**Kick-off: four-axis SCARA robot arm for heavy handling**

Customers who load machines and pack heavy parts need a pedestal-mounted SCARA arm that replaces a hoist and an operator. We plan 400 a year.

**Work**
- Reach 1000 mm from shoulder axis to tool axis; vertical stroke 420 mm.
- Payload up to 35 kg. Most cycles carry 20 kg or less, at full speed; heavier loads may run slower. Inertia about the tool axis is up to 1 kg m².
- Shoulder travel at least ±125°, elbow ±135°.
- Top speeds at least 330°/s at shoulder and elbow, 1.8 m/s vertically and 600°/s at the tool.
- Repeatability ±0.1 mm in the horizontal plane.
- If power fails, the load must stay up.

**Interfaces**
- Existing pedestals have four M14 threads on a 200 mm square, centred under the shoulder axis. Their top reaches 30 mm beyond the square in front and at the sides, and 90 mm behind.
- Existing tools clamp on a 25 h7 shaft over 25 mm. A vacuum line needs a 16 mm passage through the shaft.
- On the upper arm, users need two 8 mm and two 6 mm air lines, a 25-pole D-sub, one Ethernet socket, a warning lamp and a brake-release button.
- Our existing cabinet stands apart. It supplies 220 V three-phase servo outputs and 24 V, and plugs in at the rear of the base.

**Limits**
- At most 85 kg without cables, and 1250 mm above the pedestal.
- Dry indoor halls, no washdown.
- ISO 10218-1 and IEC 60204-1 apply.
- Wearing drive parts must be replaceable with the robot on its pedestal.

Processes and suppliers are open.

# The design

**What 35 kg does at one metre**

The load weighs 35 × 9.81 = 343 N. That puts 154 N m of tilt on an elbow 450 mm away and 343 N m on the shoulder. With the arm's own weight I estimate 222 and 610 N m at rest, and 540 and 1320 N m when the lift accelerates at its peak torque. These tilts, more than the drive torques, size the joints.

I split the reach into 550 mm of inner arm and 450 mm of outer arm. The shorter outer link keeps the elbow's tilt and inertia down.

**Turning the arms without play**

At 1 m, 0.1 mm is only 0.1 mrad. A belt reduction at the shoulder would pull 580 N m / 0.06 m = 9.7 kN on a 60 mm radius, and its stretch would spoil the position. A size 40 strain-wave unit suits the elbow's torque, but its bearing takes only about 450 N m of tilt. I choose cycloidal reducers, 81:1, whose main bearings carry the arms: 1600 N m of tilt at the shoulder and 780 at the elbow.

A 1 kW motor gives the shoulder 9.54 × 81 × 0.75 = 580 N m peak; the gear allows 1000. Stretched out with 20 kg, the inertia is 20 × 1² plus about 23 kg m² of arm, so the joint accelerates at 13.5 rad/s² and needs half a second to reach 370°/s. A 750 W motor gives the elbow 508 N m; its gear allows 610. About the elbow, again with 20 kg, I estimate 6.9 kg m², hence 74 rad/s². Rated torques are 193 and 145 N m, so the duty cycle has to be tested for heat.

**One shaft that lifts and rolls**

A slide carrying its own roll motor and gear would add 3.3 kg to the moving weight and drag a motor cable through 420 mm. I use a Ø25 ball screw spline instead: one nut lifts, the other rolls, and both stay in the arm. Its bore is 18 mm.

A 25 mm lead would need 4320 rpm for 1.8 m/s, and 25 × 4320 = 108,000 exceeds the screw's d × n limit of 100,000. With a 40 mm lead, 2.1 m/s plus full roll takes 3270 rpm, or 82,000. The lift motor, through 34:60 teeth, gives 596 N rated. Load and shafts weigh about 39.6 × 9.81 = 388 N. The brake must hold 388 × 0.04 / 2π × 34/60 = 1.4 N m; it has 3.2.

The roll axis has a 400 W braked motor, a 1:1 belt and a hollow 50:1 strain-wave gear round the shaft. Its circular spline is the output, which makes 51:1. The gear is limited to 125 N m. The motor must also spin up the pulleys and the gear's input, so I expect about 90 rad/s² with 1 kg m².

The spline shaft alone would be slender at full stroke. Two Ø16 guide shafts, tied to it by plates at both ends, add about 46 % to its second moment of area (2 × 3217 on 14,000 mm⁴). Each runs in two bushings of the heavy type, 2200 N dynamic and 2400 N static: one in the nose, the other in a block on the nut bridge, with centres 184 mm apart. With both in the nose, 46 mm apart, I estimate 1040 N on a bushing for 388 N of side force, and about 2200 N at the elbow's peak torque with 20 kg, which would leave nothing in hand. Those 1040 N stand for 1040 × 0.046 = 48 N m in the guide. Over 184 mm that makes 260 N, and at most half the side force comes on top: 454 N, or about 960 N at peak torque.

Both spindle motors stand back toward the elbow. At the tool axis they would add about 0.7 kg m² to the elbow's inertia.

**Links and base**

The inner arm has one section from end to end, so I extrude it in 6063-T6, 170 × 96 mm with walls of about 15 mm, and mill the joints. A casting could taper, but this needs only a die, a saw and one family of cuts. As a plain beam it lets the tool drop 0.17 mm under 35 kg. At each joint the gear recess leaves 10.5 mm of wall, so a turned aluminium cup, shrunk into the opposite opening and clamped by the gear's eight M10 screws, makes both walls share the tilt. With the openings I expect about 0.33 mm.

The outer arm holds two gears, a stop and many bosses. Milled from solid it would start as a 40 kg block. I sand-cast it in A356, with 6 mm walls, an 8 mm floor, 2° of draft and ribs from the elbow seat to the walls, then machine the seats.

An open tray twists, so it needs a lid. A one-piece lid would trap the belts round the shaft. I use two 10 mm aluminium bridges with a 32 mm gap, joined by a 3 mm steel hatch that passes the shear.

The base is an extruded column with 9 mm walls between a milled foot and a milled top plate. The shoulder motor stands inside. The cover, lids and end caps are moulded ABS, with draft and walls of about 2.5 to 4 mm.

**When an arm runs past its end**

The shoulder meets urethane pads on a steel wedge at 139.5°. Squeezed by half, a pad takes about 100 J and pushes with 6.1 kN m. Two Ø12 dowels and ten M6 screws at each end of the column hold an estimated 7.8 kN m. The elbow has a steel peg in a urethane bush, good for 90 to 150 J.

At full speed with 20 kg, the stretched arm carries ½ × 43 × 6.46² = 900 J. With ±139° of travel, the cable bracket leaves no room for a longer buffer. I therefore rely on the drives' safety-rated limit to brake the shoulder first; the pads stand behind it.

**Getting the cables across**

The reducers have their pinions in the middle, so no harness passes through the joints. It leaves the column's rear wall, climbs a hollow cast bracket and crosses in a Ø37 conduit that swivels above both joints. Every lead ends in a plug, ring terminal or push-in union, so the harness is made on the bench. Each earth conductor has its own point on bare metal.

**Assembly and belt changes**

The shoulder drive is built on the top plate and lowered into the column. The inner arm follows, then the cast arm with its elbow and roll gears. The motor bridge, roll belt, nut bridge and lift belt come next, then guides, harness and cover. The block with the upper bushings is tightened once the guides run freely in it.

To change a belt, the shaft is run down, the cover lifted, the hatch removed and the gyroscope board unplugged. The motors slide forward and five screws free the nut bridge. Raised 30 mm, it lets either belt pass round it, and the shafts stay in place.

**Check against the brief**

- Reach 1000 mm and stroke 420 mm: met.
- Payload 35 kg: joint bearings met by estimate, 540 of 780 and 1320 of 1600 N m. The guide bushings bear about 960 of 2200 N at the elbow's peak torque with 20 kg, and a load whose centre hangs lower adds to theirs. As 2200 N is a dynamic rating, their life has to be worked out from the duty cycle. To be tested.
- Inertia 1 kg m²: met, at about 90 rad/s².
- Travel: met, ±139° and ±151°. The shoulder's new buffers will leave it ±125°. The controller bars the elbow past 145° while the shoulder is past 100° to the same side, where the nose could meet the bracket.
- Speeds: met by the drives up to 20 kg, at 370°/s, 370°/s, 2.1 m/s and 650°/s. Above that the controller slows down. The roll motor could reach 705°/s, but the gear's input would then turn at 6000 rpm, more than the 5600 usual for a greased gear of size 25; at 650°/s it makes 5525. With the shaft fully lowered and the shoulder at 330°/s, 20 kg and 4.6 kg of shafts on the stretched arm pull outward with 24.6 × 1 × 5.76² = 816 N. That puts 816 × 454 / 388 = 955 N on a guide bushing, of its 2200; 46 mm apart, the bushings would bear about 2190. Missed with the shaft lowered and both joints turning the same way at 330°/s: they pull with 24.6 × (0.55 × 5.76² + 0.45 × 11.52²) = 1920 N, which means 2240 N on a bushing and 1920 × 0.59 = 1130 N m of tilt at the elbow. The controller therefore keeps the pull under 1100 N, which allows both joints about 250°/s there. That falls short of the brief and stays open: I have still to ask whether customers can work with it; if not, the guide bushings and the elbow's main bearings must grow.
- Repeatability: to be tested. I expect the lowered tool to give a few millimetres per kN sideways, so it will swing after a hard stop; a gyroscope in the arm lets the controller damp this. A limit on the reducers' lost motion must be agreed with their supplier: 0.1 mrad is a third of an arc minute.
- Load stays up without power: met, with 2.3 times the holding torque, as long as the lift belt is whole. Should it snap, 35 kg drops, and the encoder on the motor won't notice: the screw nut needs a spring-applied brake of its own and a sensor that trips it, which may cost height.
- Pedestal: met. The foot reaches 15 mm beyond the square in front and at the sides, and 70 mm behind.
- Tool end: met, 29 mm free and an 18 mm bore.
- User services: met, with two 8 mm and two 6 mm air unions, a 25-pole D-sub, an RJ45 socket, lamp and button on the outer arm's panel.
- Cabinet connections: not shown. The base has a power socket of 20 poles and earth and a signal socket of 37 poles at its rear; whether the cabinet's plugs fit them, and whether its drives have the safety-rated limit, has to be asked.
- 400 a year: not shown; the extrusion dies, casting patterns and moulds have to be quoted for that number.
- Mass: about 75 kg without cables by estimate; met, to be weighed.
- Height: met, 1111 mm at the conduit's crown.
- Dry halls: met. The shafts run bare, so the arm must stay out of spray.
- Standards: missed at the stops, otherwise to be tested. The shoulder stop can't absorb a full-speed runaway, and its wedge may take a set in a full blow. It needs crushable buffers that start at 125.5° and take the whole blow; their length has to be worked out. The elbow's bush just covers 144 J with 20 kg only if its urethane is at the better end. While the peg gives way by about 0.06 rad the motor pushes on, which makes 144 + 508 × 0.06 = 174 J: the bush must be widened to take that at the poorer end too. A wider bush gives further, so the motor's share has to be added up again, and at about 160°, 0.1 rad past the peg's first touch, the nose would meet the inner arm. The peg's sleeve is renewed after a hit at full speed.
- Wearing drive parts: met for the belts, as above. Reducers, bushings and the ball screw spline can be unbolted with the foot in place, but only by taking off the arm, the nose housing, the nut bridge or the block on it; that is to be tested.

The model below still lacks the nut brake with its sensor, the crushable buffers and the wider bush. I won't release it until all three are in.

design.py (build123d, millimetres) builds the pieces and their assembly, and ends with product, the parts list, where each made piece names the folder of its shop programs. Its other words: bodies: what moves as one, the first standing still; joins: how the copies of a body hold; joints: a tree, each at 0 in the pose drawn; stops: copies that meet at the end of a range; couples: gears, screws, belts and cables; cables: drawn only; order: each copy with the way it comes from, and how far; show: about six seconds of the product at work; stands: false if it is held, hung or bolted down; mounted: what a wall, door or bench holds; yearly: how many are made in a year; spec: the ratings, loads, sizes and flows of such a product; drives: what moves each axis; tools: tool points with their payload; unit: two parts of one bought reducer or screw; tolerances: datums, sizes and fits that matter, by piece. Part 1 of 4:

FILE: design.py
"""Four-axis SCARA robot: 1000 mm reach, 420 mm stroke, 35 kg payload. J1 is the z axis, and the arm points to -x."""
import math
from functools import cache
from types import SimpleNamespace as Sizes

from build123d import *


# ---- Axes
ARM1, ARM2, STROKE = 550, 450, 420
J1_RANGE, J2_RANGE, J4_RANGE = 139, 151, 360
J1_RATIO, J2_RATIO, ROLL_RATIO, LEAD = 81, 81, 51, 40
# Fully folded, the nose would meet the cable bracket: the controller bars J2 past 145 degrees while J1 is past 100 to the same side.
# The drives' safety-rated limit (ISO 10218-1, 5.12.3) holds J1 and J2 under their braking curves toward each end of the range; the stops stand behind it.
OVER_TRAVEL = 1.5  # from each end of the stroke to its buffer

# ---- Threads: pitch, clearance hole, counterbore
PITCH = {3: 0.5, 4: 0.7, 5: 0.8, 6: 1, 8: 1.25, 10: 1.5}
CLEAR = {3: 3.4, 4: 4.5, 5: 5.5, 6: 6.6, 8: 9, 10: 11}
CBORE = {3: 6, 4: 7.5, 5: 9.5, 6: 11, 8: 14}
WASHER = {5: (10, 5.3, 1), 6: (12, 6.4, 1.6), 10: (20, 10.5, 2)}  # ISO 7089
RUN_OUT = 2.5  # pitches drilled beyond a blind thread
REAM_STOCK = 0.2  # a reamed hole is drilled this much smaller
LEAD_IN = 0.5  # chamfer of seats and spigots
SLIP = 0.02  # a spigot is this much under its seat
PRESS = 0.03  # in aluminium, the seat of a pressed bearing or dowel is this much under it
DOWEL_D, DOWEL_L, DOWEL_DEPTH, ARM_DOWEL_L = 5, 12, 6.5, 24
DOWEL_PLAY, DOWEL_POSITION, LONG_POSITION = 0.03, 0.03, 0.05  # the holes that slip over a pair of dowels are reamed this much larger; the zone in which each hole lies, in a plate and in a long piece
DIAMOND = Sizes(d=4.96, land=1, flank=30)  # the free end of a pin that only clocks a piloted flange: its hole may lie 0.1 nearer to the pilot or further from it
SHEET = 3
ZERO_MARK = 3  # a joint is at zero when a key of this width lies in the notches of both its links


def mirrored(*points):
    return [(x, side * y) for x, y in points for side in (1, -1)]


def corners(x, y, centre=0):
    return mirrored((centre - x, y), (centre + x, y))


def circle_of(pcd, count, start=0, centre=0):
    angles = [math.radians(start + 360 * k / count) for k in range(count)]
    return [(centre + pcd / 2 * math.cos(a), pcd / 2 * math.sin(a)) for a in angles]


# ---- Base
FOOT_FRONT, BASE_REAR, FOOT_W, FOOT_H, FOOT_R = -115, 170, 230, 20, 15
FLOOR_BOLTS, FLOOR_HOLE, FLOOR_SPOT, FLOOR_SPOT_DEPTH = corners(100, 100), 16, 32, 2  # four M14 bolts on a 200 square
FLOOR_DOWELS, FLOOR_DOWEL_D = mirrored((-100, 72)), 8
COLUMN_NOSE, COLUMN_BOW, COLUMN_W, COLUMN_R, COLUMN_TOP = -105, 150, 170, 25, 358
COLUMN_WALL, PORT_R = 9, 7
RIM_Y = 77.5
RIM_SCREWS = mirrored((-94, 33), (-49, RIM_Y), (49, RIM_Y), (103, RIM_Y), (158, RIM_Y))
COLUMN_DOWEL = Sizes(d=12, l=28, depth=14.5, port=10.5, at=mirrored((76, 74.5)))  # with the screws, a pair at each end holds 7.8 kN m against J1's stop
PORTS = {**dict.fromkeys(RIM_SCREWS, PORT_R), **dict.fromkeys(COLUMN_DOWEL.at, COLUMN_DOWEL.port)}
FOOT_CBORE, RIM_THREAD = 7, 14
FOOT_EARTHS, EARTH_THREAD, TERMINAL = mirrored((125, 10)), 9, Sizes(d=8, hole=4.3, t=0.8, out=7.5, barrel=4.6, h=10)
EARTH_STUD, SERRATED_WASHER, SPRING_WASHER = Sizes(d=4, l=12), (8, 4.3, 0.9), (9, 4.3, 1)  # DIN 6798 A and DIN 6796 as tightened
TOP_H, TOP_NOTCH_DEPTH = 25, 11
BASE_TOP = COLUMN_TOP + TOP_H
J1_SEAT, J1_MARK, MARK_H = 370, (20, COLUMN_W / 2), 7
# J1's stop: a wedge on a foot that is keyed into the top plate. The arm's side meets a pad half a degree past the range
J1_STOP = Sizes(front=110, rear=172, w=80, r=10, key=10, play=0.05, foot=13, h=55, tip=3, root=2, angle=180 - J1_RANGE - 0.5, screws=mirrored((122, 28), (149, 29)))
STOP_PAD = Sizes(l=28, h=40, t=12, start=2.5)  # squeezed by half it takes 100 J and pushes with 6.1 kN m
HARNESS_WINDOW, GROMMET_T, GROMMET_LIP = Sizes(z=305, w=56, h=74, r=8), 2, 4
PANEL_WINDOW = Sizes(z=130, w=116, h=170, r=8)

# Rear panel, x across and y up from the middle of its window
REAR_W, REAR_H = 140, 194
REAR_SCREWS = [(x, y) for x in (-64, 64) for y in (-90, 0, 90)]
POWER_AT, SIGNAL_AT, REAR_EARTHS = (-26, -54), (36, -62), [(22, -33), (40, -33)]
REAR_AIR8, REAR_AIR6 = [(42, -9), (-42, -9)], [(-14, -9), (14, -9)]
REAR_DSUB, REAR_RJ45, BATTERY_AT = (-20, 20), (34, 20), (0, 58)
BATTERY, BATTERY_THREAD, BATTERY_COVER = (58, 32, 24), 8.5, (86, 44)
BATTERY_COVER_SCREWS, BATTERY_SCREWS = [(-37, 0), (37, 0)], [(-20, 0), (20, 0)]

# Cable bracket: its side outline (x, z) on the parting, and how far each edge stands back at the side faces
BRACKET = [(174, 250), (205, 250), (239, 313), (224, 330), (224, 555), (75, 678), (-10, 678), (14, 610), (61, 610), (174, 523)]
BRACKET_FACETS = [1, 1, 1, 1, 1, 1, 7, 41, 33, 26]
BRACKET_HALF, BRACKET_KEEL, BRACKET_TOP, BRACKET_R = 42, 15, 675, 3
BRACKET_WALL, BRACKET_ROOF = 5, 9
BRACKET_FOOT = Sizes(z0=256, z1=352, deep=33, half=63, flange=11, seat=9, rebate=BRACKET_HALF - 2)
BRACKET_SCREWS = [(y, z) for y in (-53, 53) for z in (268, 340)]
FITTING_X, FITTING_Z, HEAD_BORE, SEAT_THREAD = 34, 697, 60, 12
SEAT_SIZE, SEAT_R, SEAT_FLANGE, SEAT_H, SEAT_BOSS, SEAT_SCREWS = (70, 78), 5, 3, 9, 56, corners(28, 32)
FITTING = Sizes(d=59, h=29, thread=40, spigot=30, bore=32, nut=50, nut_h=8)  # conduit fitting M40 x 1.5
CONDUIT_D, GRIP_H = 37, 12
# The harness: each cable's diameter, and its place in the bundle toward the inside of the arch and across
LANES = {"J2 motor": (6, -7, -9.5), "J2 encoder": (4.5, 5, 5.5), "J3 motor": (6, 5, -4), "J3 encoder": (4.5, 10.5, -0.5), "J4 motor": (6, -11.5, -4), "J4 encoder": (4.5, 11.5, -6),
         "gyro": (4, 7.5, 10.5), "button and lamp": (4, 8, -10), "user lines": (7, -3.5, -3), "network": (5, 11, 5.5),
         "air 1": (8, 0, 11), "air 2": (8, 1, -11), "air 3": (6, -11.5, 3), "air 4": (6, -4.5, 4.5), "earth": (3, -8, 9.5)}
# Its leads end in plugs that pass the fittings' bores one at a time. Those that hang in the column, behind the rear panel
INLINE, INLINE_Z = Sizes(w=12, h=14, l=32), 170
INLINE_AT = {"J2 motor": (100, -40), "J3 motor": (82, -40), "J4 motor": (100, -20), "user lines": (82, -20), "button and lamp": (100, 0), "gyro": (100, 20),
             "J2 encoder": (82, 20), "J3 encoder": (82, 40), "J4 encoder": (100, 40)}

# ---- Inner arm
ARM_Z, ARM_H, ARM_W, ARM_BOW, ARM_R, ARM_END = 387, 96, 170, 3, 6, 86
ARM_WALL, ARM_ROOM_R, ARM_OPENING, ARM_RECESS = 15, 10, 112, 4
# At each joint a boss is shrunk into the opening and bolted with the floor to the gear, so that both walls bear the tilt
ARM_BOSS = Sizes(shrink=0.06, land=14, lead=3, waist=110, floor=20, bore=92, r=1.2, plug=22, dowel=5.2, dowel_depth=9, spot=0.5)
ARM_FLOOR, SEAT_ROOT = ARM_WALL - ARM_BOSS.spot, 0.5
BOSS_H = ARM_H - ARM_FLOOR - LEAD_IN
ARM_MARK = Sizes(y=76, deep=2, reach=12)
EYE_X = -340  # M10 for a lifting eye
CAP = Sizes(w=ARM_W, h=ARM_H, bow=(ARM_BOW, 0), r=ARM_R, rim=8, crown=5, pad=2.5, cove=1.25, screws=corners(75.5, 39.5))
LID = Sizes(w=150, h=150, bow=(4, 4), r=12, rim=3.5, crown=7, pad=2.5, cove=0, screws=corners(62, 61))
SHELL_WALL, PAD_R, SHELL_THREAD = 2.5, 5.5, 9

# ---- Servo motors with standard flanges and shafts, and gears in the usual sizes of their class
MOTOR_1000 = Sizes(square=100, pilot=95, pilot_h=4, pcd=115, screw=6, shaft=24, shaft_l=45, key=8, key_up=3, length=144, brake=0, socket=14, rated=3.18, peak=9.54)
MOTOR_750 = Sizes(square=80, pilot=70, pilot_h=3, pcd=90, screw=6, shaft=19, shaft_l=35, key=6, key_up=2.5, length=107, brake=0, socket=14, rated=2.39, peak=8.36)
MOTOR_LIFT = Sizes(**{**vars(MOTOR_750), "length": 137, "brake": 30})
MOTOR_400 = Sizes(square=60, pilot=50, pilot_h=3, pcd=70, screw=5, shaft=14, shaft_l=30, key=5, key_up=2, length=119, brake=30, socket=11, rated=1.27, peak=4.45)
MOTOR_FLANGE, ENCODER_H, SOCKET_OUT = 8, 22, 8
J1_GEAR = Sizes(flange=160, flange_h=16, body=127, body_h=42, out=100, out_h=21, ring_pcd=144, ring_screw=8, out_pcd=68, out_screw=10, rear_pcd=117, oring=104,
                pins=108, waist=56, bearing=114, bearings=(-29, 2), dowel_pcd=86, port=22.5, motor=MOTOR_1000)
J2_GEAR = Sizes(flange=138, flange_h=14, body=113, body_h=42, out=88, out_h=20, ring_pcd=125, ring_screw=6, out_pcd=62, out_screw=10, rear_pcd=104, oring=91,
                pins=96, waist=50, bearing=102, bearings=(-29, 0), dowel_pcd=75, port=-67.5, motor=MOTOR_750)
CYCLOID = Sizes(t=8, discs=(-18.5, -9.5))
GREASE = Sizes(z=-6.5, way=4, nipple=6, thread=7, plug=8, seal=(14, 8.2, 1))  # in by a nipple in the motor's adapter, out by a plug under the joint's lid
INPUT_HUB, RING_GRIP, RING_THREAD, OUT_ORING, CORD, GROOVE_W, GROOVE_H = 36, 8, 15, 24, 2, 2.8, 1.5
ADAPTER_H, ADAPTER_BORE, ADAPTER_RIM, ADAPTER_THREAD = 17, 50, 7.5, 10
MOTOR_ORING, PILOT_GAP = 52, 0.1
J4_GEAR = Sizes(flange=110, flange_h=12, body=90, body_h=22, mesh=63.5, bore=29, out=60, out_h=37, in_h=20, pcd=102, grip=7.5, out_pcd=50, spigot=36)

# ---- Outer arm: x from J2, heights from the table
TOOL_X, GUIDE_X, GUIDE_Y = -ARM2, 69, 17
GUIDES = mirrored((GUIDE_X, GUIDE_Y))
SEAM, DECK_Z, SHOULDER_Z, COLLAR_Z = 585, 791, 721, 742
# Half the seam line from nose to tail, and how far the skin stands in from it:
#   x, y, at the cover's crease, that crease's height, at LOFT_TOP, at the chassis's crease, its height, at LOFT_BOTTOM
PLAN = [
    (-523, 0, 3, 620, 19, 3, 552, 10),
    (-517, 23, 3, 621, 19, 3, 552, 10),
    (-500, 43, 4, 625, 21, 3, 552, 10),
    (-470, 63, 5, 632, 26, 3, 551, 12),
    (-435, 76, 6, 642, 32, 5, 549, 23),
    (-398, 86, 7, 651, 40, 7, 547, 32),
    (-318, 101, 8, 666, 51, 9, 538, 41),
    (-228, 112, 9, 681, 55, 10, 532, 37),
    (-130, 120, 10, 693, 59, 11, 529, 32),
    (-70, 121, 11, 698, 60, 12, 529, 29),
    (-15, 118, 12, 701, 61, 12, 529, 27),
    (30, 107, 13, 704, 61, 13, 529, 28),
    (68, 85, 14, 705, 60, 14, 529, 30),
    (91, 47, 14, 706, 57, 14, 529, 30),
    (98, 0, 14, 706, 55, 14, 529, 30),
]
LOFT_TOP, LOFT_BOTTOM = 795, 490
ROOF, ROOF_BLEND = [(-540, 630), (-234, 743), (110, 795)], 3
KEEL = [(-540, 530), (-430, 516), (-347, 507), (-225, 500), (-80, 496), (120, 496)]
# The two turrets: half their top outline, where their flare dies out, its slope, its blend into the roof, the radius of its rim, and its steps (out, share of the drop)
NOSE_TURRET = Sizes(top=SHOULDER_Z, half=[(-487, 0), (-482, 19), (-466, 34), (-440, 40), (-405, 44), (-377, 45), (-358, 37), (-350, 18), (-349, 0)],
                    hinge=-295, slope=0.39, blend=20, rim=0, steps=[(0, 0), (2.5, 0.27), (6.5, 0.52), (12.5, 0.75), (20, 0.93), (29, 1.07)])
DECK_TURRET = Sizes(top=DECK_Z, half=[(-207, 0), (-202, 24), (-184, 45), (-150, 54), (-80, 56), (-20, 54), (16, 44), (34, 24), (40, 0)],
                    hinge=110, slope=0.15, blend=8, rim=2, steps=[(0, 0), (3, 0.3), (6.5, 0.58), (11, 0.82), (17, 1.0), (25, 1.14)])
COVER_WALL, DECK_WALL, DECK_GAP = 3, 4, 1.5
COVER_COVE = COVER_WALL / 2  # in the cover's inside corners and at the root of its collar
COVER_GATE = Sizes(at=max(PLAN, key=lambda row: row[1])[:2], w=6, room=10, deep=0.8)  # under the rim, where it is widest; its stub lies in a recess of the chassis
TIE_R = (29, 20)  # round the tool shaft and round each guide; collar, well and nose stand out from this outline
COLLAR_OUT, COLLAR_IN, GUIDE_HOLE = 5.5, 3, 20
WELL = Sizes(inside=(0.8, 2.2), outside=(3.1, 3.8), floor=3, cove=1.5, foot_r=4, top=716, hole=45, screws=mirrored((30, 8)), thread=8)
DECK_X, DECK_L, DECK_W, DECK_LAP = -83, 232, 92, 2.5
PANEL_TOP = DECK_Z - DECK_WALL - DECK_GAP
AIR8_AT, AIR6_AT = mirrored((-162, 25)), mirrored((-128, 19))
DSUB_AT, LAMP_AT, BUTTON_AT, RJ45_AT = (-92, 0), (-60, 0), (-60, -28), (-60, 28)
LUGS = [(-400, 547), (-230, 532), (-5, 532)]  # x of each pair of cover screws, and the height of their notches
LUG_INSET, NOTCH_W, INSERT_D = 16, 12, 5
FLUTE_W, FLUTE_L, FLUTE_LEANS = 10, 42, (17, 17, 8, 8)  # the rear notches run out along the leaning wall
LUG = Sizes(w=18, h=12, boss=10, hole=9.5, web=2.5, lean=5.9, gap=0.1)
CHASSIS_WALL, CHASSIS_FLOOR, LUG_BOSS, DRAFT = 6, 8, 20, 2
RIM_BEAD = Sizes(w=14, h=12, run_out=12)  # inside the rim, back from the front cover screws: it feeds the bosses along the thin wall as the casting freezes
NOSE_TOP, NOSE_BOSS, NOSE_BLEND = 493, [(19, 493), (22.5, 531)], 6
NOSE_TIERS = [(8, 408), (8, 458), (9, 458), (13, 481), (19, NOSE_TOP)]
NOSE_BOTTOM, NOSE_FLANGE, NOSE_NOTCH = NOSE_TIERS[0][1], 6, 8
NOSE_SCREWS = mirrored((-35, 22), (92, 39.5))
NOSE_DOWELS, NOSE_THREAD, NOSE_BORE, NOSE_MOUTH, NOSE_SHELF = mirrored((42, 36)), 9.5, 64, 52, 15
ELBOW_R, ELBOW_Z, ELBOW_TOP, J2_SEAT = 75, 487, 530, 499
J2_STOP, STOP_Z, PEG_Z = (-216, 0), 491, 472
# J2's stop: the peg meets the inner arm at 154 degrees with a urethane sleeve, and leans 12 mm in a urethane bush, which takes up to 150 J and stands in a ribbed socket
PEG, PEG_SLEEVE, PEG_BUSH = Sizes(d=20, tip=16, head=26, head_h=2), (22, 16, 15), (50, 20, 50)
SOCKET = Sizes(r=33, floor=STOP_Z + 3, mouth=40, top=542, rib=534)
PEG_L = SOCKET.floor + PEG_BUSH[2] - PEG_Z
USER_PADS, USER_PAD, USER_PITCH = [(-326, 48, 498), (-178, 60, 492)], (34, 14), 20
J4_SEAT, J4_THREAD, J4_BOSS = 538, 7.5, Sizes(x=TOOL_X - 8, r=66, z=540)
J4_FLOOR = J4_SEAT - J4_GEAR.body_h - 1
CROSS_RIB, ELBOW_RIBS, ELBOW_RIB_TOP = (-335, 538), (0, 50, -50, 75, -75), ELBOW_TOP - 4
FRONT_RIBS = Sizes(angles=(130, -130), r=100, l=80, w=10)  # from the elbow boss through the legs' pads to the walls, clear of the cover screws' notches
EARTH_BOSS = Sizes(at=(20, -74), r=7, z=534)

# Lift and roll drives
BELT_PITCH, BELT_W, BELT_T, PITCH_LINE, TOOTH_FACE, PULLEY_FLANGE = 5, 12, 1.8, 0.57, 14, 2
TOOTH = Sizes(depth=2.2, root=1.6, flank=6, tip=0.5)  # the groove for an HTD 5M belt: radius of its root, lean of each flank, radius of the tips
DRIVEN_BORE, DRIVEN_SEAT, DRIVEN_SEAT_H, DRIVEN_PCD, DRIVEN_CBORE = 29, 48, 7, 39, 4.5
# At 2100 mm/s with the roll at top speed, the screw nut makes 3270 rpm (d x n 82 000) and its motor 5770. Slack: how far a motor slides forward to let its belt on.
J3 = Sizes(x=-218.4, face=595, teeth=34, driven=60, belt=577, hub=(32, 8), motor=MOTOR_LIFT, slack=10, bolt=30)
J4 = Sizes(x=-105, face=581, teeth=40, driven=40, belt=560, hub=None, motor=MOTOR_400, slack=3, bolt=20)
END_WASHER, SET_SCREW_L = Sizes(over=7, t=2.5), 6
PLATE_T, TRAY_GAP, TRAY_WALL, TRAY_R, WING, SLOT_X, SLOT_W, TAKE_UP = 8, 2, 5, 8, 15, 20, 6, 3
TENSION = Sizes(gap=1, l=10, w=30, h=10, screws=mirrored((0, 9.5)))
# Two bridges close the chassis into a box, and the belts are reached under the hatch that joins them. Half the outline of each, and where its screws and dowels stand along the rim
NUT_BRIDGE = Sizes(half=[(-517, 10), (-497, 36), (-467, 56), (-424, 72), (-323, 92)], screws=(-432, -366), dowels=CROSS_RIB[0], nose=[(-511, 0, 180)])
MOTOR_BRIDGE = Sizes(half=[(-291, 96), (-228, 104), (-95, 113), (-95, 52), (-52, 52)], screws=(-268, -192, -108), dowels=-150, nose=[])
BRIDGE_T, BRIDGE_R, BRIDGE_THREAD, BRIDGE_INSET, BRIDGE_BOSS, BRIDGE_NOTCH = 10, 10, 12, 17, 14, 14
HATCH = Sizes(x=-308, l=64, w=144, r=6, room=4)
HATCH_SCREWS = corners(25, 62, HATCH.x)
BELT_WINDOWS, BELT_WINDOW = mirrored((-138, 70)), Sizes(l=46, w=26, r=12)
BRIDGE_TOP = SEAM + BRIDGE_T
SCREW_NUT = Sizes(d=DRIVEN_SEAT, ring=66, ring_top=616, flange=87, flange_h=6, pcd=75, bottom=577, top=632)
STOP_CAP = Sizes(top=638, roof=5, bore=51, cbore=12)
SPLINE_NUT = Sizes(d=40, bottom=421, flange_z=471, top=481, spigot=4)
# Each guide runs in two self-aligning ball bushings (ISO 10285, 16 x 26 x 36, in an H7 seat): one low in the nose, which the chassis keeps in by a spacer, and one in a block on the nut bridge
BUSHING = Sizes(d=26, l=36, seat=82, end_room=0.2)
BUSHING_SPACER = Sizes(d=BUSHING.d - 0.2, bore=GUIDE_HOLE, l=BUSHING.seat - BUSHING.l - BUSHING.end_room)
GUIDE_BLOCK = Sizes(w=34, h=40, foot=(32, 112, 10), r=6, screws=corners(10, 48, GUIDE_X))
BUSHING_FLOOR = NOSE_TOP - BUSHING.seat
BOARD, BOARD_R, BOARD_T, BOARD_X, BOARD_SCREWS, BOARD_SPACER, BOARD_PLUG = (32, 58), 2, 1.6, -345, corners(12, 25), 5, (9, 0)
LEG = Sizes(x=-62, t=4, r=4, pad=530, thread=10, foot_w=36, foot_in=62, foot_out=82, top_w=118, top_out=48, tab_w=18, tab_in=30)
LEG_SCREWS, PANEL_SCREWS, LEG_PADS, LEG_PAD = corners(10, 75, LEG.x), corners(50, 35.5, LEG.x), mirrored((LEG.x, 73)), (40, 20)

# ---- Shaft group
SHAFT_D, SHAFT_BORE, SHAFT_BOTTOM, SHAFT_TOP, GUIDE_D = 25, 18, 339, 1102, 16
TIE_H, TIE_LOW, TIE_BAND, TIE_BAND_DEPTH = 19, 396, 11, 0.8
TIE_HIGH = SHAFT_TOP - TIE_H
TIE_BEARING, NOSE_BEARING = (25, 47, 12), (40, 62 - SLIP, 12)  # 6005 and 6908
# The nose bearing is tight on the spline nut (k5) and floats in its seat (H7), since the roll gear's own bearing takes the thrust
BEARING_GRIP, NOSE_SEAT, NOSE_BALLS = 0.01, Sizes(d=62, end_room=0.3), 3
TIE_RELIEF, TIE_BORE, GUIDE_SEAT, TIE_CBORE, GUIDE_THREAD = 38, 27, 8, 6.5, 14
GUIDE_L = TIE_HIGH - TIE_LOW + 2 * GUIDE_SEAT
COLLAR = Sizes(d=40, h=8, nose=31, nose_h=0.5, slit=1, screw=3, screw_x=16.2, seat=5)
LIP = Sizes(z=3, w=3, groove=23, play=0.04)  # each collar's lip sits in a groove of the shaft
BUFFER = (44, 27, 15)

# Panel parts: cut-out, and the pitch of their screws
DSUB = Sizes(cut=(42, 11), pitch=47)  # D-sub 25, IEC 60807-3
JACK_POST = Sizes(af=5, h=5, stud=5, thread=2.8)  # 4-40 UNC inside, M3 stud
RJ45 = Sizes(cut=(17, 16), pitch=26)
POWER = Sizes(cut=49, pitch=44.5, flange=57, screw=4)  # MIL-5015 shell 32
SIGNAL = Sizes(cut=33, pitch=31, flange=40, screw=3)
AIR_THREAD, LAMP_THREAD, BUTTON_THREAD = {8: 16, 6: 14}, 16, 12

LOW = (Align.CENTER, Align.CENTER, Align.MIN)
FLIP = Rot(180, 0, 0)


# ======== Features, used inside a BuildPart at the current locations
def above(points, z):
    return [Pos(x, y, z) for x, y in points]


def below(points, z):
    return [Pos(x, y, z) * FLIP for x, y in points]


def rod(d, z0, z1, mode=Mode.ADD):
    with Locations((0, 0, z0)):
        Cylinder(d / 2, z1 - z0, align=LOW, mode=mode)


def bore(d, z0, z1):
    rod(d, z0, z1, Mode.SUBTRACT)


def block(x, y, z0, z1, mode=Mode.ADD):
    with Locations((0, 0, z0)):
        Box(x, y, z1 - z0, align=LOW, mode=mode)


def lathe(profile, mode=Mode.ADD):
    with BuildSketch(Plane.XZ) as half:
        Polygon(*profile, align=None)
    revolve(half.sketch, Axis.Z, mode=mode)


def hexagon(af, z0, z1, mode=Mode.ADD):
    with BuildSketch(Plane.XY.offset(z0)) as flats:
        RegularPolygon(af / 2, 6, major_radius=False)
    extrude(flats.sketch, z1 - z0, mode=mode)


def holes(places, d, depth):
    with Locations(*places):
        bore(d, -depth, 0)


def seats(places, d, depth):
    """Bores with a lead-in."""
    with Locations(*places):
        bore(d, -depth, 0)
        with Locations((0, 0, -LEAD_IN)):
            Cone(d / 2, d / 2 + LEAD_IN, LEAD_IN, align=LOW, mode=Mode.SUBTRACT)


def tapped(places, size, depth):
    """Blind threads, with the tap drill's run-out."""
    holes(places, size, depth)
    holes(places, tap_drill(size), depth + RUN_OUT * PITCH[size])


def dowel_holes(places, press=-DOWEL_PLAY, d=DOWEL_D, depth=DOWEL_DEPTH):
    """Blind and reamed, with the drill's run-out."""
    seats(places, d - press, depth)
    holes(places, d - REAM_STOCK, depth + 1)


def tap_drill(size):
    return {8: 6.8}.get(size, size - PITCH[size])


def notches(places, width, depth, reach=30):
    """Screw pockets that are open toward each place's +x."""
    with Locations(*places):
        bore(width, -depth, 0)
        with Locations((reach / 2, 0)):
            block(reach, width, -depth, 0, Mode.SUBTRACT)


def tube(outside, inside, length):
    with BuildPart() as part:
        rod(outside, 0, length)
        bore(inside, 0, length)
    return part.part


# ======== Base
def column_outline(inset=0):
    nose, bow, half, rear = COLUMN_NOSE + inset, COLUMN_BOW - inset, COLUMN_W / 2 - inset, BASE_REAR - inset
    x = nose + bow - math.sqrt(bow**2 - half**2)
    with BuildSketch() as outline:
        with BuildLine():
            ThreePointArc((x, half), (nose, 0), (x, -half))
            Polyline((x, -half), (rear, -half), (rear, half), (x, half))
        make_face()
        fillet(outline.vertices().group_by(Axis.X)[0], COLUMN_R - inset)
        fillet(outline.vertices().group_by(Axis.X)[-1], 3)
    return outline.sketch


def column_room():
    with BuildSketch() as room:
        add(column_outline(COLUMN_WALL))
        for at, r in PORTS.items():
            with Locations(at):
                Circle(r, mode=Mode.SUBTRACT)
        fillet([v for v in room.vertices() if any(abs(math.dist((v.X, v.Y), at) - r) < 0.01 and abs(v.Y - at[1]) > 0.01 for at, r in PORTS.items())], 2)
    return room.sketch


def column_dowel_holes(side, z, press=-DOWEL_PLAY):
    dowel_holes(side(COLUMN_DOWEL.at, z), press, COLUMN_DOWEL.d, COLUMN_DOWEL.depth)


def rim_notch_angle(x, y):
    """The way out of the top plate from a rim screw."""
    return math.copysign(90, y) if abs(y) == RIM_Y else math.degrees(math.atan2(y, x - COLUMN_NOSE - COLUMN_BOW))


def foot_outline():
    with BuildSketch() as outline:
        with Locations(((FOOT_FRONT + BASE_REAR) / 2, 0)):
            RectangleRounded(BASE_REAR - FOOT_FRONT, FOOT_W, FOOT_R)
        with Locations((BASE_REAR - FOOT_R, 0)):
            RectangleRounded(2 * FOOT_R, FOOT_W, 8)
    return outline.sketch


def make_foot():
    with BuildPart() as part:
        extrude(foot_outline(), FOOT_H)
        holes(above(FLOOR_BOLTS, FOOT_H), FLOOR_HOLE, FOOT_H)
        holes(above(FLOOR_BOLTS, FOOT_H), FLOOR_SPOT, FLOOR_SPOT_DEPTH)
        seats(above(FLOOR_DOWELS, FOOT_H) + below(FLOOR_DOWELS, 0), FLOOR_DOWEL_D, FOOT_H)
        column_dowel_holes(above, FOOT_H, PRESS)
        holes(below(RIM_SCREWS, 0), CLEAR[6], FOOT_H)
        holes(below(RIM_SCREWS, 0), CBORE[6], FOOT_CBORE)
        tapped(above(FOOT_EARTHS, FOOT_H), 4, EARTH_THREAD)
    return part.part


REAR_FACE = Plane.YZ.offset(BASE_REAR).location
REAR_PANEL = REAR_FACE * Pos(0, PANEL_WINDOW.z)


def make_column():
    with BuildPart() as part:
        with BuildSketch(Plane.XY.offset(FOOT_H)):
            add(column_outline())
            add(column_room(), mode=Mode.SUBTRACT)
        extrude(amount=COLUMN_TOP - FOOT_H)
        with BuildSketch(Plane(REAR_FACE)):
            for window in (HARNESS_WINDOW, PANEL_WINDOW):
                with Locations((0, window.z)):
                    RectangleRounded(window.w, window.h, window.r)
        extrude(amount=-COLUMN_WALL - 1, mode=Mode.SUBTRACT)
        holes([REAR_PANEL * Pos(*p) for p in REAR_SCREWS], 4, COLUMN_WALL + 1)
        holes([REAR_FACE * Pos(*p) for p in BRACKET_SCREWS], 6, COLUMN_WALL + 1)
        tapped(above(RIM_SCREWS, COLUMN_TOP) + below(RIM_SCREWS, FOOT_H), 6, RIM_THREAD)
        column_dowel_holes(above, COLUMN_TOP, PRESS)
        column_dowel_holes(below, FOOT_H)
    return part.part


def make_top_plate():
    gear = J1_GEAR
    with BuildPart() as part:
        extrude(column_outline(), TOP_H)
        seats([Pos(0, 0, TOP_H)], gear.flange + 1, BASE_TOP - J1_SEAT)
        seats([Pos(0, 0, J1_SEAT - COLUMN_TOP)], gear.body, TOP_H)
        holes(above(circle_of(gear.ring_pcd, 12, 15), TOP_H), gear.ring_screw, TOP_H)
        notches([Pos(x, y, TOP_H) * Rot(0, 0, rim_notch_angle(x, y)) for x, y in RIM_SCREWS], CBORE[6], TOP_NOTCH_DEPTH)
        holes(above(RIM_SCREWS, TOP_H), CLEAR[6], TOP_H)
        column_dowel_holes(below, 0)
        extrude(Pos(0, 0, TOP_H) * stop_keyway(), -J1_STOP.key, mode=Mode.SUBTRACT)
        holes(above(J1_STOP.screws, TOP_H), CLEAR[10], TOP_H)
        holes(above([J1_MARK], TOP_H), ZERO_MARK, MARK_H)
    return part.part


def stop_foot(past=0, play=0):
    with BuildSketch() as foot:
        with Locations((J1_STOP.front - play, 0)):
            Rectangle(J1_STOP.rear + past - J1_STOP.front + play, J1_STOP.w + 2 * play, align=(Align.MIN, Align.CENTER))
        fillet(foot.vertices().group_by(Axis.X)[0], J1_STOP.r + play)
    return foot.sketch


def stop_keyway():
    """It runs out past the top plate's rear."""
    return stop_foot(2 * J1_STOP.r, J1_STOP.play)


STOP_APEX = (ARM_W / 2 + STOP_PAD.t) / math.sin(math.radians(J1_STOP.angle))


def stop_wedge():
    half = (J1_STOP.rear - STOP_APEX) * math.tan(math.radians(J1_STOP.angle))
    with BuildSketch() as wedge:
        Polygon((STOP_APEX, 0), (J1_STOP.rear, -half), (J1_STOP.rear, half), align=None)
        fillet(wedge.vertices().sort_by(Axis.X)[0], J1_STOP.tip)
    return wedge.sketch


def make_stop_block():
    with BuildPart() as part:
        extrude(stop_foot(), J1_STOP.foot)
        extrude(stop_wedge(), J1_STOP.h)
        fillet([edge for edge in part.edges(Select.NEW) if edge.center().Z > 0 and edge.center().X < J1_STOP.rear - 1], J1_STOP.root)
        holes(above(J1_STOP.screws, J1_STOP.foot), 10, J1_STOP.foot)
    return part.part


def pair(at, pitch, angle=0):
    dx, dy = pitch / 2 * math.cos(math.radians(angle)), pitch / 2 * math.sin(math.radians(angle))
    return [(at[0] - dx, at[1] - dy), (at[0] + dx, at[1] + dy)]


def shifted(points, by):
    return [(x + by[0], y + by[1]) for x, y in points]


POWER_SCREWS, SIGNAL_SCREWS = (shifted(corners(kind.pitch / 2, kind.pitch / 2), at) for kind, at in ((POWER, POWER_AT), (SIGNAL, SIGNAL_AT)))
REAR_M3 = SIGNAL_SCREWS + pair(REAR_DSUB, DSUB.pitch) + pair(REAR_RJ45, RJ45.pitch) + shifted(BATTERY_COVER_SCREWS, BATTERY_AT)
DECK_M3 = pair(DSUB_AT, DSUB.pitch, 90) + pair(RJ45_AT, RJ45.pitch)


def user_cutouts(air8, air6, dsub, dsub_angle, rj45):
    """The openings that both panels have."""
    with BuildSketch() as cuts:
        for tube_d, points in ((8, air8), (6, air6)):
            with Locations(*points):
                Circle(AIR_THREAD[tube_d] / 2 + 0.25)
        with Locations(dsub):
            RectangleRounded(*DSUB.cut, 2, rotation=dsub_angle)
        with Locations(rj45):
            RectangleRounded(*RJ45.cut, 1)
    return cuts.sketch


def rear_panel_blank():
    with BuildSketch() as blank:
        RectangleRounded(REAR_W, REAR_H, 6)
        add(user_cutouts(REAR_AIR8, REAR_AIR6, REAR_DSUB, 0, REAR_RJ45), mode=Mode.SUBTRACT)
        for kind, at in ((POWER, POWER_AT), (SIGNAL, SIGNAL_AT)):
            with Locations(at):
                Circle(kind.cut / 2, mode=Mode.SUBTRACT)
        with Locations(BATTERY_AT):
            RectangleRounded(BATTERY[0] + 4, BATTERY[1] + 4, 3, mode=Mode.SUBTRACT)
        with Locations(*REAR_SCREWS):
            Circle(CLEAR[4] / 2, mode=Mode.SUBTRACT)
    return blank.sketch


def make_rear_panel():
    with BuildPart() as part:
        extrude(rear_panel_blank(), SHEET)
        holes(above(REAR_M3, SHEET), 3, SHEET)
        holes(above(POWER_SCREWS, SHEET), POWER.screw, SHEET)
        holes(above(REAR_EARTHS, SHEET), EARTH_STUD.d, SHEET)
    return part.part


def make_battery_cover():
    with BuildPart() as part:
        with BuildSketch():
            RectangleRounded(*BATTERY_COVER, 4)
            with Locations(*BATTERY_COVER_SCREWS, *BATTERY_SCREWS):
                Circle(CLEAR[3] / 2, mode=Mode.SUBTRACT)
        extrude(amount=SHEET)
    return part.part


def drawn_in(outline, insets):
    """A counter-clockwise polygon with each edge moved inward by its own amount."""
    lines = []
    for a, b, inset in zip(outline, outline[1:] + outline[:1], insets):
        nx, ny = (a[1] - b[1]) / math.dist(a, b), (b[0] - a[0]) / math.dist(a, b)
        lines.append((nx, ny, nx * a[0] + ny * a[1] + inset))
    return [((c * f - g * b) / (a * f - e * b), (a * g - e * c) / (a * f - e * b)) for (a, b, c), (e, f, g) in zip(lines[-1:] + lines, lines)]


def across(outline, stations):
    """A solid, the same on both sides of the parting y = 0, through (y, insets) of a side outline."""
    rows = [(-y, insets) for y, insets in stations[:0:-1]] + stations
    return Solid.make_loft([Wire.make_polygon([(x, y, z) for x, z in drawn_in(outline, insets)]) for y, insets in rows], ruled=True)


def drafted_box(x0, x1, z0, z1, half):
    lean = half * math.tan(math.radians(1.5))
    return across([(x0, z0), (x1, z0), (x1, z1), (x0, z1)], [(0, [0] * 4), (half, [lean] * 4)])


@cache
def bracket_body():
    foot, share = BRACKET_FOOT, BRACKET_KEEL / BRACKET_HALF
    keel = [share if facet == 1 else 1 for facet in BRACKET_FACETS]
    with BuildPart() as part:
        add(across(BRACKET, [(0, [0] * len(BRACKET)), (BRACKET_KEEL, keel), (BRACKET_HALF, BRACKET_FACETS)]))
        fillet([edge for edge in part.edges() if abs(edge.center().Y) > 1], BRACKET_R)
        add(drafted_box(BASE_REAR - 2, BASE_REAR + foot.deep, foot.z0, foot.z1, BRACKET_HALF - 2))
        add(drafted_box(BASE_REAR - 3, BASE_REAR + foot.flange + 1, foot.z0 - 2, foot.z1 + 2, foot.half))
    return part.part


@cache
def bracket_room(prints=0):
    """The cable passage, with its two mouths; prints lengthens these."""
    walls = [BRACKET_WALL + 1] * 5 + [BRACKET_ROOF + 3, 3 * BRACKET_WALL] + [BRACKET_WALL + 1] * 3
    run, half, keel = BRACKET_HALF - BRACKET_KEEL, BRACKET_HALF - BRACKET_WALL, BRACKET_KEEL - 2
    sides = [max(wall, (half - BRACKET_KEEL) * facet / run + BRACKET_WALL * math.hypot(1, facet / run)) for wall, facet in zip(walls, BRACKET_FACETS)]
    sides[0], walls[0] = 16, 16
    window = HARNESS_WINDOW
    with BuildPart() as part:
        add(across(BRACKET, [(0, walls), (keel, walls), (half, sides)]))
        with BuildSketch(Plane(REAR_FACE).offset(-4 - prints)):
            with Locations((0, window.z)):
                RectangleRounded(window.w, window.h, window.r)
        extrude(amount=32 + prints)
        with Locations((FITTING_X, 0)):
            rod(HEAD_BORE, BRACKET_TOP - 20, BRACKET_TOP + 4 + prints)
    return part.part


def make_bracket():
    foot = BRACKET_FOOT
    with BuildPart() as part:
        add(bracket_body())
        add(bracket_room(), mode=Mode.SUBTRACT)
        split(bisect_by=Plane.XY.offset(BRACKET_TOP), keep=Keep.BOTTOM)
        with Locations(REAR_FACE * Pos(0, foot.z0)):
            block(200, 240, -10, 0, Mode.SUBTRACT)
        with Locations(*[REAR_FACE * Pos(side * (foot.rebate + 15), foot.z0) for side in (1, -1)]):
            block(30, 240, foot.seat, foot.seat + 5, Mode.SUBTRACT)
        holes([REAR_FACE * Pos(y, z, foot.seat) for y, z in BRACKET_SCREWS], CLEAR[6], foot.seat)
        tapped(above(shifted(SEAT_SCREWS, (FITTING_X, 0)), BRACKET_TOP), 4, SEAT_THREAD)
    return part.part


def make_fitting_seat():
    with BuildPart() as part:
        with BuildSketch():
            RectangleRounded(*SEAT_SIZE, SEAT_R)
        extrude(amount=SEAT_FLANGE)
        with Locations((0, 0, SEAT_FLANGE)):
            Cone(SEAT_BOSS / 2 + SEAT_H - SEAT_FLANGE, SEAT_BOSS / 2, SEAT_H - SEAT_FLANGE, align=LOW)
        seats([Pos(0, 0, SEAT_H)], FITTING.thread + 0.5, SEAT_H)
        holes(above(SEAT_SCREWS, SEAT_FLANGE), CLEAR[4], SEAT_FLANGE)
    return part.part


def grease_port(gear):
    return Rot(0, 0, gear.port) * Pos(gear.rear_pcd / 2 + ADAPTER_RIM, 0, GREASE.z) * Rot(0, 90, 0)


def make_motor_adapter(gear):
    """Carries the motor behind an arm gear, with an O-ring toward each. z = 0 lies on the gear."""
    motor, r, spigot, c = gear.motor, gear.rear_pcd / 2 + ADAPTER_RIM, gear.out / 2 + 0.2 - SLIP / 2, LEAD_IN
    groove, recess = gear.oring / 2 + CORD / 2, -ADAPTER_H + motor.pilot_h + PILOT_GAP
    with BuildPart() as part:
        lathe([(ADAPTER_BORE / 2, 2), (spigot - c, 2), (spigot, 2 - c), (spigot, 0), (r, 0), (r, -ADAPTER_H), (motor.pilot / 2 + c, -ADAPTER_H),
               (motor.pilot / 2, -ADAPTER_H + c), (motor.pilot / 2, recess), (ADAPTER_BORE / 2, recess)])
        lathe([(groove - GROOVE_W / 2, 0), (groove + GROOVE_W / 2, 0), (groove + GROOVE_W / 2, -GROOVE_H), (groove - GROOVE_W / 2, -GROOVE_H)], Mode.SUBTRACT)
        bore(MOTOR_ORING + 2 * CORD, recess, recess - PILOT_GAP + GROOVE_H)
        holes(above(circle_of(gear.rear_pcd, 4), 0), CLEAR[5], ADAPTER_H)
        tapped(below(circle_of(motor.pcd, 4, 45), -ADAPTER_H), motor.screw, ADAPTER_THREAD)
        tapped([grease_port(gear)], GREASE.nipple, GREASE.thread)
        holes([grease_port(gear)], GREASE.way, r - ADAPTER_BORE / 2 + 1)
    return part.part


def make_j1_adapter():
    return make_motor_adapter(J1_GEAR)


def make_j2_adapter():
    return make_motor_adapter(J2_GEAR)


# ======== Inner arm
def bowed_outline(shape, inset=0):
    """A rectangle with bowed sides and round corners."""
    x, y = shape.w / 2 - shape.bow[0] - inset, shape.h / 2 - shape.bow[1] - inset
    with BuildSketch() as outline:
        with BuildLine():
            for s in (1, -1):
                ThreePointArc((s * x, -s * y), (s * (x + shape.bow[0]), 0), (s * x, s * y))
                ThreePointArc((s * x, s * y), (0, s * (y + shape.bow[1])), (-s * x, s * y)) if shape.bow[1] else Line((s * x, s * y), (-s * x, s * y))
        make_face()
        fillet(outline.vertices(), shape.r - inset)
    return outline.sketch


def arm_section():
    with BuildSketch() as section:
        add(bowed_outline(CAP))
        RectangleRounded(ARM_W - 2 * ARM_WALL, ARM_H - 2 * ARM_WALL, ARM_ROOM_R, mode=Mode.SUBTRACT)
    return section.sketch


ARM_ENDS = [Plane.YZ.offset(ARM_END).location, Pos(-ARM1 - ARM_END, 0) * Rot(0, 0, 180) * Plane.YZ.location]
# Each joint seen from the side of its lid; the gear lies under the far wall
ARM_JOINTS = [(Pos(0, 0, ARM_H / 2), J1_GEAR), (Pos(-ARM1, 0, -ARM_H / 2) * FLIP, J2_GEAR)]
ARM_MARKS = [Pos(J1_MARK[0], ARM_MARK.y, -ARM_H / 2) * Rot(0, 0, 90) * FLIP, Pos(-ARM1, -ARM_MARK.y, ARM_H / 2) * Rot(0, 0, -90)]


def arm_seat(face):
    return face * Pos(0, 0, -ARM_H) * FLIP


def arm_dowel(face, gear):
    """Clocks the arm on the gear's output and the boss in the arm, between two screws."""
    return arm_seat(face) * Rot(0, 0, 22.5) * Pos(gear.dowel_pcd / 2, 0, -ARM_RECESS)


def make_inner_arm():
    with BuildPart() as part:
        extrude(Plane(ARM_ENDS[1]) * arm_section(), -(ARM1 + 2 * ARM_END))
        for face, gear in ARM_JOINTS:
            far = arm_seat(face)
            seats([face], ARM_OPENING, ARM_H - ARM_FLOOR)
            tapped([face * Pos(*p) for p in LID.screws], 4, SHELL_THREAD)
            seats([far], gear.out, ARM_RECESS)
            fillet([edge for edge in part.edges().filter_by(GeomType.CIRCLE) if (edge.arc_center - (far * Pos(0, 0, -ARM_RECESS)).position).length < 0.01], SEAT_ROOT)
            holes([far * Pos(*p) for p in circle_of(gear.out_pcd, 8)], CLEAR[gear.out_screw], ARM_WALL + 1)
            holes([far], GREASE.plug, ARM_WALL + 1)
            seats([arm_dowel(face, gear)], DOWEL_D - PRESS, ARM_WALL)
        notches(ARM_MARKS, ZERO_MARK, ARM_MARK.deep, ARM_MARK.reach)
        tapped([end * Pos(*p) for end in ARM_ENDS for p in CAP.screws], 4, SHELL_THREAD)
        holes([Pos(EYE_X, 0, ARM_H / 2)], 10, ARM_WALL + 1)
    return part.part


def boss_dowel(gear):
    return below(circle_of(gear.dowel_pcd, 1, -22.5), 0)


def make_arm_boss(gear):
    """A cup whose rim grips the arm's opening. z = 0 lies on the arm's floor."""
    cup, c = ARM_BOSS, LEAD_IN
    rim, waist, mouth, land = (ARM_OPENING + cup.shrink) / 2, cup.waist / 2, cup.bore / 2, BOSS_H - cup.land
    with BuildPart() as part:
        lathe([(cup.plug / 2, 0), (waist - c, 0), (waist, c), (waist, land - cup.lead), (rim, land), (rim, BOSS_H), (mouth + c, BOSS_H), (mouth, BOSS_H - c), (mouth, cup.floor), (cup.plug / 2, cup.floor)])
        fillet([edge for edge in part.edges().filter_by(GeomType.CIRCLE) if abs(edge.radius - mouth) < 0.01 and abs(edge.arc_center.Z - cup.floor) < 0.01], cup.r)
        holes(below(circle_of(gear.out_pcd, 8), 0), CLEAR[gear.out_screw], cup.floor)
        holes(boss_dowel(gear), cup.dowel, cup.dowel_depth)
    return part.part


def make_shoulder_boss():
    return make_arm_boss(J1_GEAR)


def make_elbow_boss():
    return make_arm_boss(J2_GEAR)


def domed(shape, wall=0):
    """The outside of a cap or lid, or with wall the room under it."""
    high, reach = shape.rim + shape.crown, math.hypot(shape.w / 2, shape.h / 2) - shape.r
    radius = reach**2 / (2 * shape.crown)
    with BuildPart() as part:
        extrude(bowed_outline(shape, wall), high + 1, taper=1.5)
        with Locations(Pos(0, 0, high - radius) * Rot(90, 0, 0) * Rot(0, 0, -90)):
            Sphere(radius - wall, mode=Mode.INTERSECT)
        for x, y in shape.screws:
            with BuildSketch(Plane.XY.offset(shape.pad - 2 * wall)) as pocket:
                with Locations((x + math.copysign(20 - PAD_R, x), y + math.copysign(20 - PAD_R, y))):
                    RectangleRounded(40 + 2 * wall, 40 + 2 * wall, PAD_R + wall)
            extrude(pocket.sketch, 20, taper=-1.5, mode=Mode.SUBTRACT)
        if wall and shape.cove:  # the inside corners are rounded with half the wall
            fillet(part.edges() - part.faces().sort_by(Axis.Z)[0].edges(), shape.cove)
    return part.part


def make_domed_cover(shape):
    with BuildPart() as part:
        add(domed(shape))
        add(domed(shape, SHELL_WALL), mode=Mode.SUBTRACT)
        holes(above(shape.screws, shape.pad), CLEAR[4], shape.pad)
    return part.part


def make_end_cap():
    return make_domed_cover(CAP)


def make_joint_lid():
    return make_domed_cover(LID)


# ======== Outer arm
def half_ring(half, out=lambda row: 0, z=lambda row, x: 0):
    """Half a closed line through the rows (x, y, ...), moved outward by out(row), at the heights z(row, x)."""
    run = [0]
    for a, b in zip(half, half[1:]):
        run.append(run[-1] + math.dist(a[:2], b[:2]))

    def through(points):
        nose, tail = (math.dist(points[i][:2], points[j][:2]) / abs(run[i] - run[j]) for i, j in ((0, 1), (-1, -2)))
        return Edge.make_spline(points, [(0, nose, 0), (0, -tail, 0)], parameters=run, scale=False)

    line, points = through([(*row[:2], 0) for row in half]), []
    for row in half:
        way = line.tangent_at(Vector(*row[:2]))
        x, y = row[0] - way.Y * out(row), row[1] + way.X * out(row)
        points.append((x, y, z(row, x)))
    return through(points)


def closed(half):
    return Wire([half, half.mirror(Plane.XZ)])


def creased(rings):
    """A solid with straight bands between half rings."""
    bands = [Face.make_surface_from_curves(a, b) for a, b in zip(rings, rings[1:])]
    return Solid(Shell([*bands, *(band.mirror(Plane.XZ) for band in bands), Face(closed(rings[0])), Face(closed(rings[-1]))])).fix()


def flared(turret, wall, roof, rim):
    body = Solid.make_loft([closed(half_ring(turret.half, lambda row: out - wall, lambda row, x: turret.top - (wall if drop else roof) - drop * turret.slope * (turret.hinge - x)))
                            for out, drop in turret.steps])
    return body.fillet(rim, body.faces().sort_by(Axis.Z)[-1].edges()) if rim else body

def egg(out=0, z=0, x=0):
    """The outline round the tool shaft and its two guides."""
    front, rear = TIE_R[0] + out, TIE_R[1] + out
    angle = math.atan2(GUIDE_Y, GUIDE_X) + math.acos((front - rear) / math.hypot(GUIDE_X, GUIDE_Y))
    a, b = (x + front * math.cos(angle), front * math.sin(angle)), (x + GUIDE_X + rear * math.cos(angle), GUIDE_Y + rear * math.sin(angle))
    c = (x + GUIDE_X + rear, GUIDE_Y)
    with BuildSketch(Plane.XY.offset(z)) as outline:
        with BuildLine():
            ThreePointArc((a[0], -a[1]), (x - front, 0), a)
            Line(c, (c[0], -c[1]))
            for s in (1, -1):
                Line((a[0], s * a[1]), (b[0], s * b[1]))
                RadiusArc((b[0], s * b[1]), (c[0], s * c[1]), s * rear)
        make_face()
    return outline.sketch


def egg_loft(tiers, x=TOOL_X):
    return Solid.make_loft([egg(out, z, x).face().outer_wire() for out, z in tiers], ruled=True)


@cache
def cover_body(wall=0):
    """The cover's skin, or with wall the room inside it."""
    with BuildPart() as part:
        with BuildSketch(Plane.XZ):
            with BuildLine():
                roof = ThreePointArc(*[(x, z - wall) for x, z in ROOF])
                Polyline(roof @ 1, (ROOF[-1][0], SEAM - 10), (ROOF[0][0], SEAM - 10), roof @ 0)
            make_face()
        extrude(amount=140, both=True)
        for turret, top_wall, cove in ((NOSE_TURRET, wall, COVER_COVE), (DECK_TURRET, 0, 0)):
            add(flared(turret, wall, top_wall, cove if wall else turret.rim))
            fillet(part.edges(Select.NEW), turret.blend + wall)
        add(creased([half_ring(PLAN, lambda row: -wall, lambda row, x: SEAM - wall / 3),
                     half_ring(PLAN, lambda row: -row[2] - wall, lambda row, x: row[3] - wall / 5),
                     half_ring(PLAN, lambda row: -row[4] - wall * 1.1, lambda row, x: LOFT_TOP)]), mode=Mode.INTERSECT)
        fillet(part.edges(Select.NEW), COVER_COVE if wall else ROOF_BLEND)
        if wall:
            split(bisect_by=Plane.XY.offset(DECK_Z - DECK_WALL), keep=Keep.BOTTOM)
            fillet(part.faces().sort_by(Axis.Z)[-1].edges(), COVER_COVE)
        else:
            add(egg_loft([(COLLAR_OUT + 0.4, SHOULDER_Z - 3), (COLLAR_OUT, COLLAR_Z)]))
            fillet(part.edges(Select.NEW), COVER_COVE)
    return part.part


@cache
def cover_openings():
    """The collar's mouth, which passes over the upper tie plate, and the opening for the user panel."""
    with BuildPart() as part:
        add(egg_loft([(COLLAR_IN - 0.5, SHOULDER_Z - COVER_WALL), (COLLAR_IN, COLLAR_Z + 1)]))
        with BuildSketch(Plane.XY.offset(DECK_Z - DECK_WALL)):
            with Locations((DECK_X, 0)):
                SlotOverall(DECK_L, DECK_W)
        extrude(amount=DECK_WALL + 1, taper=-3)
    return part.part


def make_cover():
    with BuildPart() as part:
        add(cover_body())
        add(cover_body(COVER_WALL), mode=Mode.SUBTRACT)
        add(cover_openings(), mode=Mode.SUBTRACT)
    return part.part


@cache
def along_rim(x, inset):
    """Two places, left and right, that stand in from the seam at x: x, y and the way out to the skin."""
    seam = half_ring(PLAN)
    at = min((seam @ (k / 1000) for k in range(1001)), key=lambda p: abs(p.X - x))
    way = seam.tangent_at(at)
    return [(round(at.X + way.Y * inset, 2), s * round(at.Y - way.X * inset, 2), s * math.degrees(math.atan2(way.X, -way.Y))) for s in (1, -1)]


def lug_places():
    """Each cover screw, with the height of its notch."""
    return [(*place, z) for x, z in LUGS for place in along_rim(x, LUG_INSET)]


def bridge_bosses(bridge):
    """Those of its screws, then the two of its dowels."""
    return bridge.nose + [place for x in (*bridge.screws, bridge.dowels) for place in along_rim(x, BRIDGE_INSET)]


def bridge_screws(bridge):
    return [place[:2] for place in bridge_bosses(bridge)[:-2]]


def bridge_dowels(bridge):
    return [place[:2] for place in bridge_bosses(bridge)[-2:]]


BRIDGE_BOSSES, BRIDGE_SCREWS, BRIDGE_DOWELS = (places(NUT_BRIDGE) + places(MOTOR_BRIDGE) for places in (bridge_bosses, bridge_screws, bridge_dowels))


def rim_bosses():
    """Along the chassis's wall: x, y, the way out to the skin, and the width."""
    return [(*place[:3], LUG_BOSS) for place in lug_places()] + [(*place, BRIDGE_BOSS) for place in BRIDGE_BOSSES]


def flute_places():
    return [Pos(x, y, z - 7) * Rot(0, 0, angle) * Rot(0, lean, 0) for (x, y, angle, z), lean in zip(lug_places()[2:], FLUTE_LEANS)]


def make_cover_lug():
    """Bonded inside the cover's rim, which lies toward +x."""
    back, lean = LUG_INSET - COVER_WALL - LUG.gap - 0.1, LUG.h * math.tan(math.radians(LUG.lean))
    with BuildPart() as part:
        with BuildSketch():
            with Locations((back - 1.75, 0)):
                Rectangle(3.5, LUG.w)
        with BuildSketch(Plane.XY.offset(LUG.h)):
            with Locations((back - 1.65 - lean / 2, 0)):
                Rectangle(3.3 - lean, LUG.w - 0.4)
        loft()
        with BuildSketch():
            with Locations((back / 2 + 0.5, 0)):
                Rectangle(back - 4, LUG.web)
        extrude(amount=LUG.h, taper=1)
        Cone(LUG.boss / 2, LUG.boss / 2 - 0.2, LUG.h, align=LOW)
        Cone(INSERT_D / 2, INSERT_D / 2 - 0.09, LUG.hole, align=LOW, mode=Mode.SUBTRACT)
    return part.part


def chassis_body(wall=0, floor=0):
    with BuildPart() as part:
        with BuildSketch(Plane.XZ):
            with BuildLine():
                keel = Spline(*[(x, z + floor) for x, z in KEEL])
                Polyline(keel @ 1, (KEEL[-1][0], SEAM + 20), (KEEL[0][0], SEAM + 20), keel @ 0)
            make_face()
        extrude(amount=140, both=True)
        add(creased([half_ring(PLAN, lambda row: -wall, lambda row, x: SEAM + wall / 6),
                     half_ring(PLAN, lambda row: -row[5] - wall, lambda row, x: row[6] + wall / 5),
                     half_ring(PLAN, lambda row: -row[7] - wall * 1.1, lambda row, x: LOFT_BOTTOM)]), mode=Mode.INTERSECT)
    return part.part


def boss(points, radius, face, root):
    """Round cast bosses that grow by the draft from their face to their root; the small fillets there aren't drawn"""
    wide = radius + abs(face - root) * math.tan(math.radians(DRAFT))
    with Locations(*above(points, min(face, root))):
        Cone(*((wide, radius) if face > root else (radius, wide)), abs(face - root), align=LOW)


def pad(points, length, width, face, root, angle=0):
    """Oblong cast pads and ribs, likewise."""
    with BuildSketch(Plane.XY.offset(face)) as top:
        with Locations(*points):
            SlotOverall(length, width, rotation=angle)
    grow = 2 * abs(face - root) * math.tan(math.radians(DRAFT))
    with BuildSketch(Plane.XY.offset(root)) as bottom:
        with Locations(*points):
            SlotOverall(length + grow, width + grow, rotation=angle)
    for ends in zip(top.sketch.faces().sort_by(Axis.Y), bottom.sketch.faces().sort_by(Axis.Y)):
        loft(ends, ruled=True)


def rim_bead():
    """All that lies outside the bead's inner face."""
    bead, front = RIM_BEAD, lug_places()[0][0]
    foot = SEAM - bead.h - bead.run_out
    with BuildPart() as part:
        with Locations((front + ARM1 / 2, 0)):
            block(ARM1, 300, foot + 1, SEAM + 2)
        add(creased([half_ring(PLAN, lambda row: -inset, lambda row, x: z) for inset, z in ((bead.w, SEAM + 3), (bead.w, SEAM - bead.h), (0, foot))]), mode=Mode.SUBTRACT)
    return part.part


def chassis_room(stock=0):
    """The room inside the casting, with stock on the faces of its pads."""
    root = LOFT_BOTTOM - 2
    with BuildPart() as inside:
        boss([(0, 0)], ELBOW_R - 4, ELBOW_TOP, root)
        for x, y, angle, width in rim_bosses():
            pad(shifted(circle_of(20, 1, angle), (x, y)), width + 20, width, SEAM + 2, root, angle)
        boss([J2_STOP], SOCKET.r - 1, SOCKET.top, root)
        pad([J2_STOP], 230, CHASSIS_WALL, SOCKET.rib, root, 90)
        boss([EARTH_BOSS.at], EARTH_BOSS.r, EARTH_BOSS.z + stock, root)
        boss([(J4_BOSS.x, 0)], J4_BOSS.r, J4_BOSS.z, root)
        pad(LEG_PADS, *LEG_PAD, LEG.pad + stock, root)
        pad([(CROSS_RIB[0], 0)], 200, CHASSIS_WALL, CROSS_RIB[1], root, 90)
        for angle in ELBOW_RIBS:
            pad(circle_of(190, 1, angle), 64, CHASSIS_WALL, ELBOW_RIB_TOP, root, angle)
        for angle in FRONT_RIBS.angles:
            pad(circle_of(2 * FRONT_RIBS.r, 1, angle), FRONT_RIBS.l, FRONT_RIBS.w, ELBOW_RIB_TOP, root, angle)
    with BuildPart() as room:
        add(chassis_body(CHASSIS_WALL, CHASSIS_FLOOR))
        with BuildSketch(Plane.XY.offset(NOSE_TOP + 10)):
            with Locations((TOOL_X + GUIDE_X + 3, 0)):
                RectangleRounded(46, 60, 14)
        extrude(amount=25, taper=-3)
        add(rim_bead(), mode=Mode.SUBTRACT)
        add(inside.part, mode=Mode.SUBTRACT)
    return room.part


def chassis_outside(stock=0):
    with BuildPart() as bosses:
        boss([(0, 0)], ELBOW_R, ELBOW_Z - stock, ELBOW_Z + 27)
        boss([J2_STOP], SOCKET.r, STOP_Z - stock, STOP_Z + 14)
        for x, y, z in USER_PADS:
            pad(mirrored((x, y)), *USER_PAD, z - stock, z + 11)
    with BuildPart() as part:
        add(chassis_body())
        (low, z0), high = NOSE_BOSS
        add(egg_loft([(low - stock / 8, z0 - stock), high]))
        fillet(part.edges(Select.NEW), NOSE_BLEND)
        add(bosses.part)
    return part.part


USER_HOLES = [(mirrored((x - USER_PITCH / 2, y), (x + USER_PITCH / 2, y)), z) for x, y, z in USER_PADS]
J4_RING = circle_of(J4_GEAR.pcd, 12, 15, TOOL_X)
GATE_RECESS = Pos(*COVER_GATE.at, SEAM) * Rot(0, 0, 90) * Pos(-2 * CHASSIS_WALL, 0)
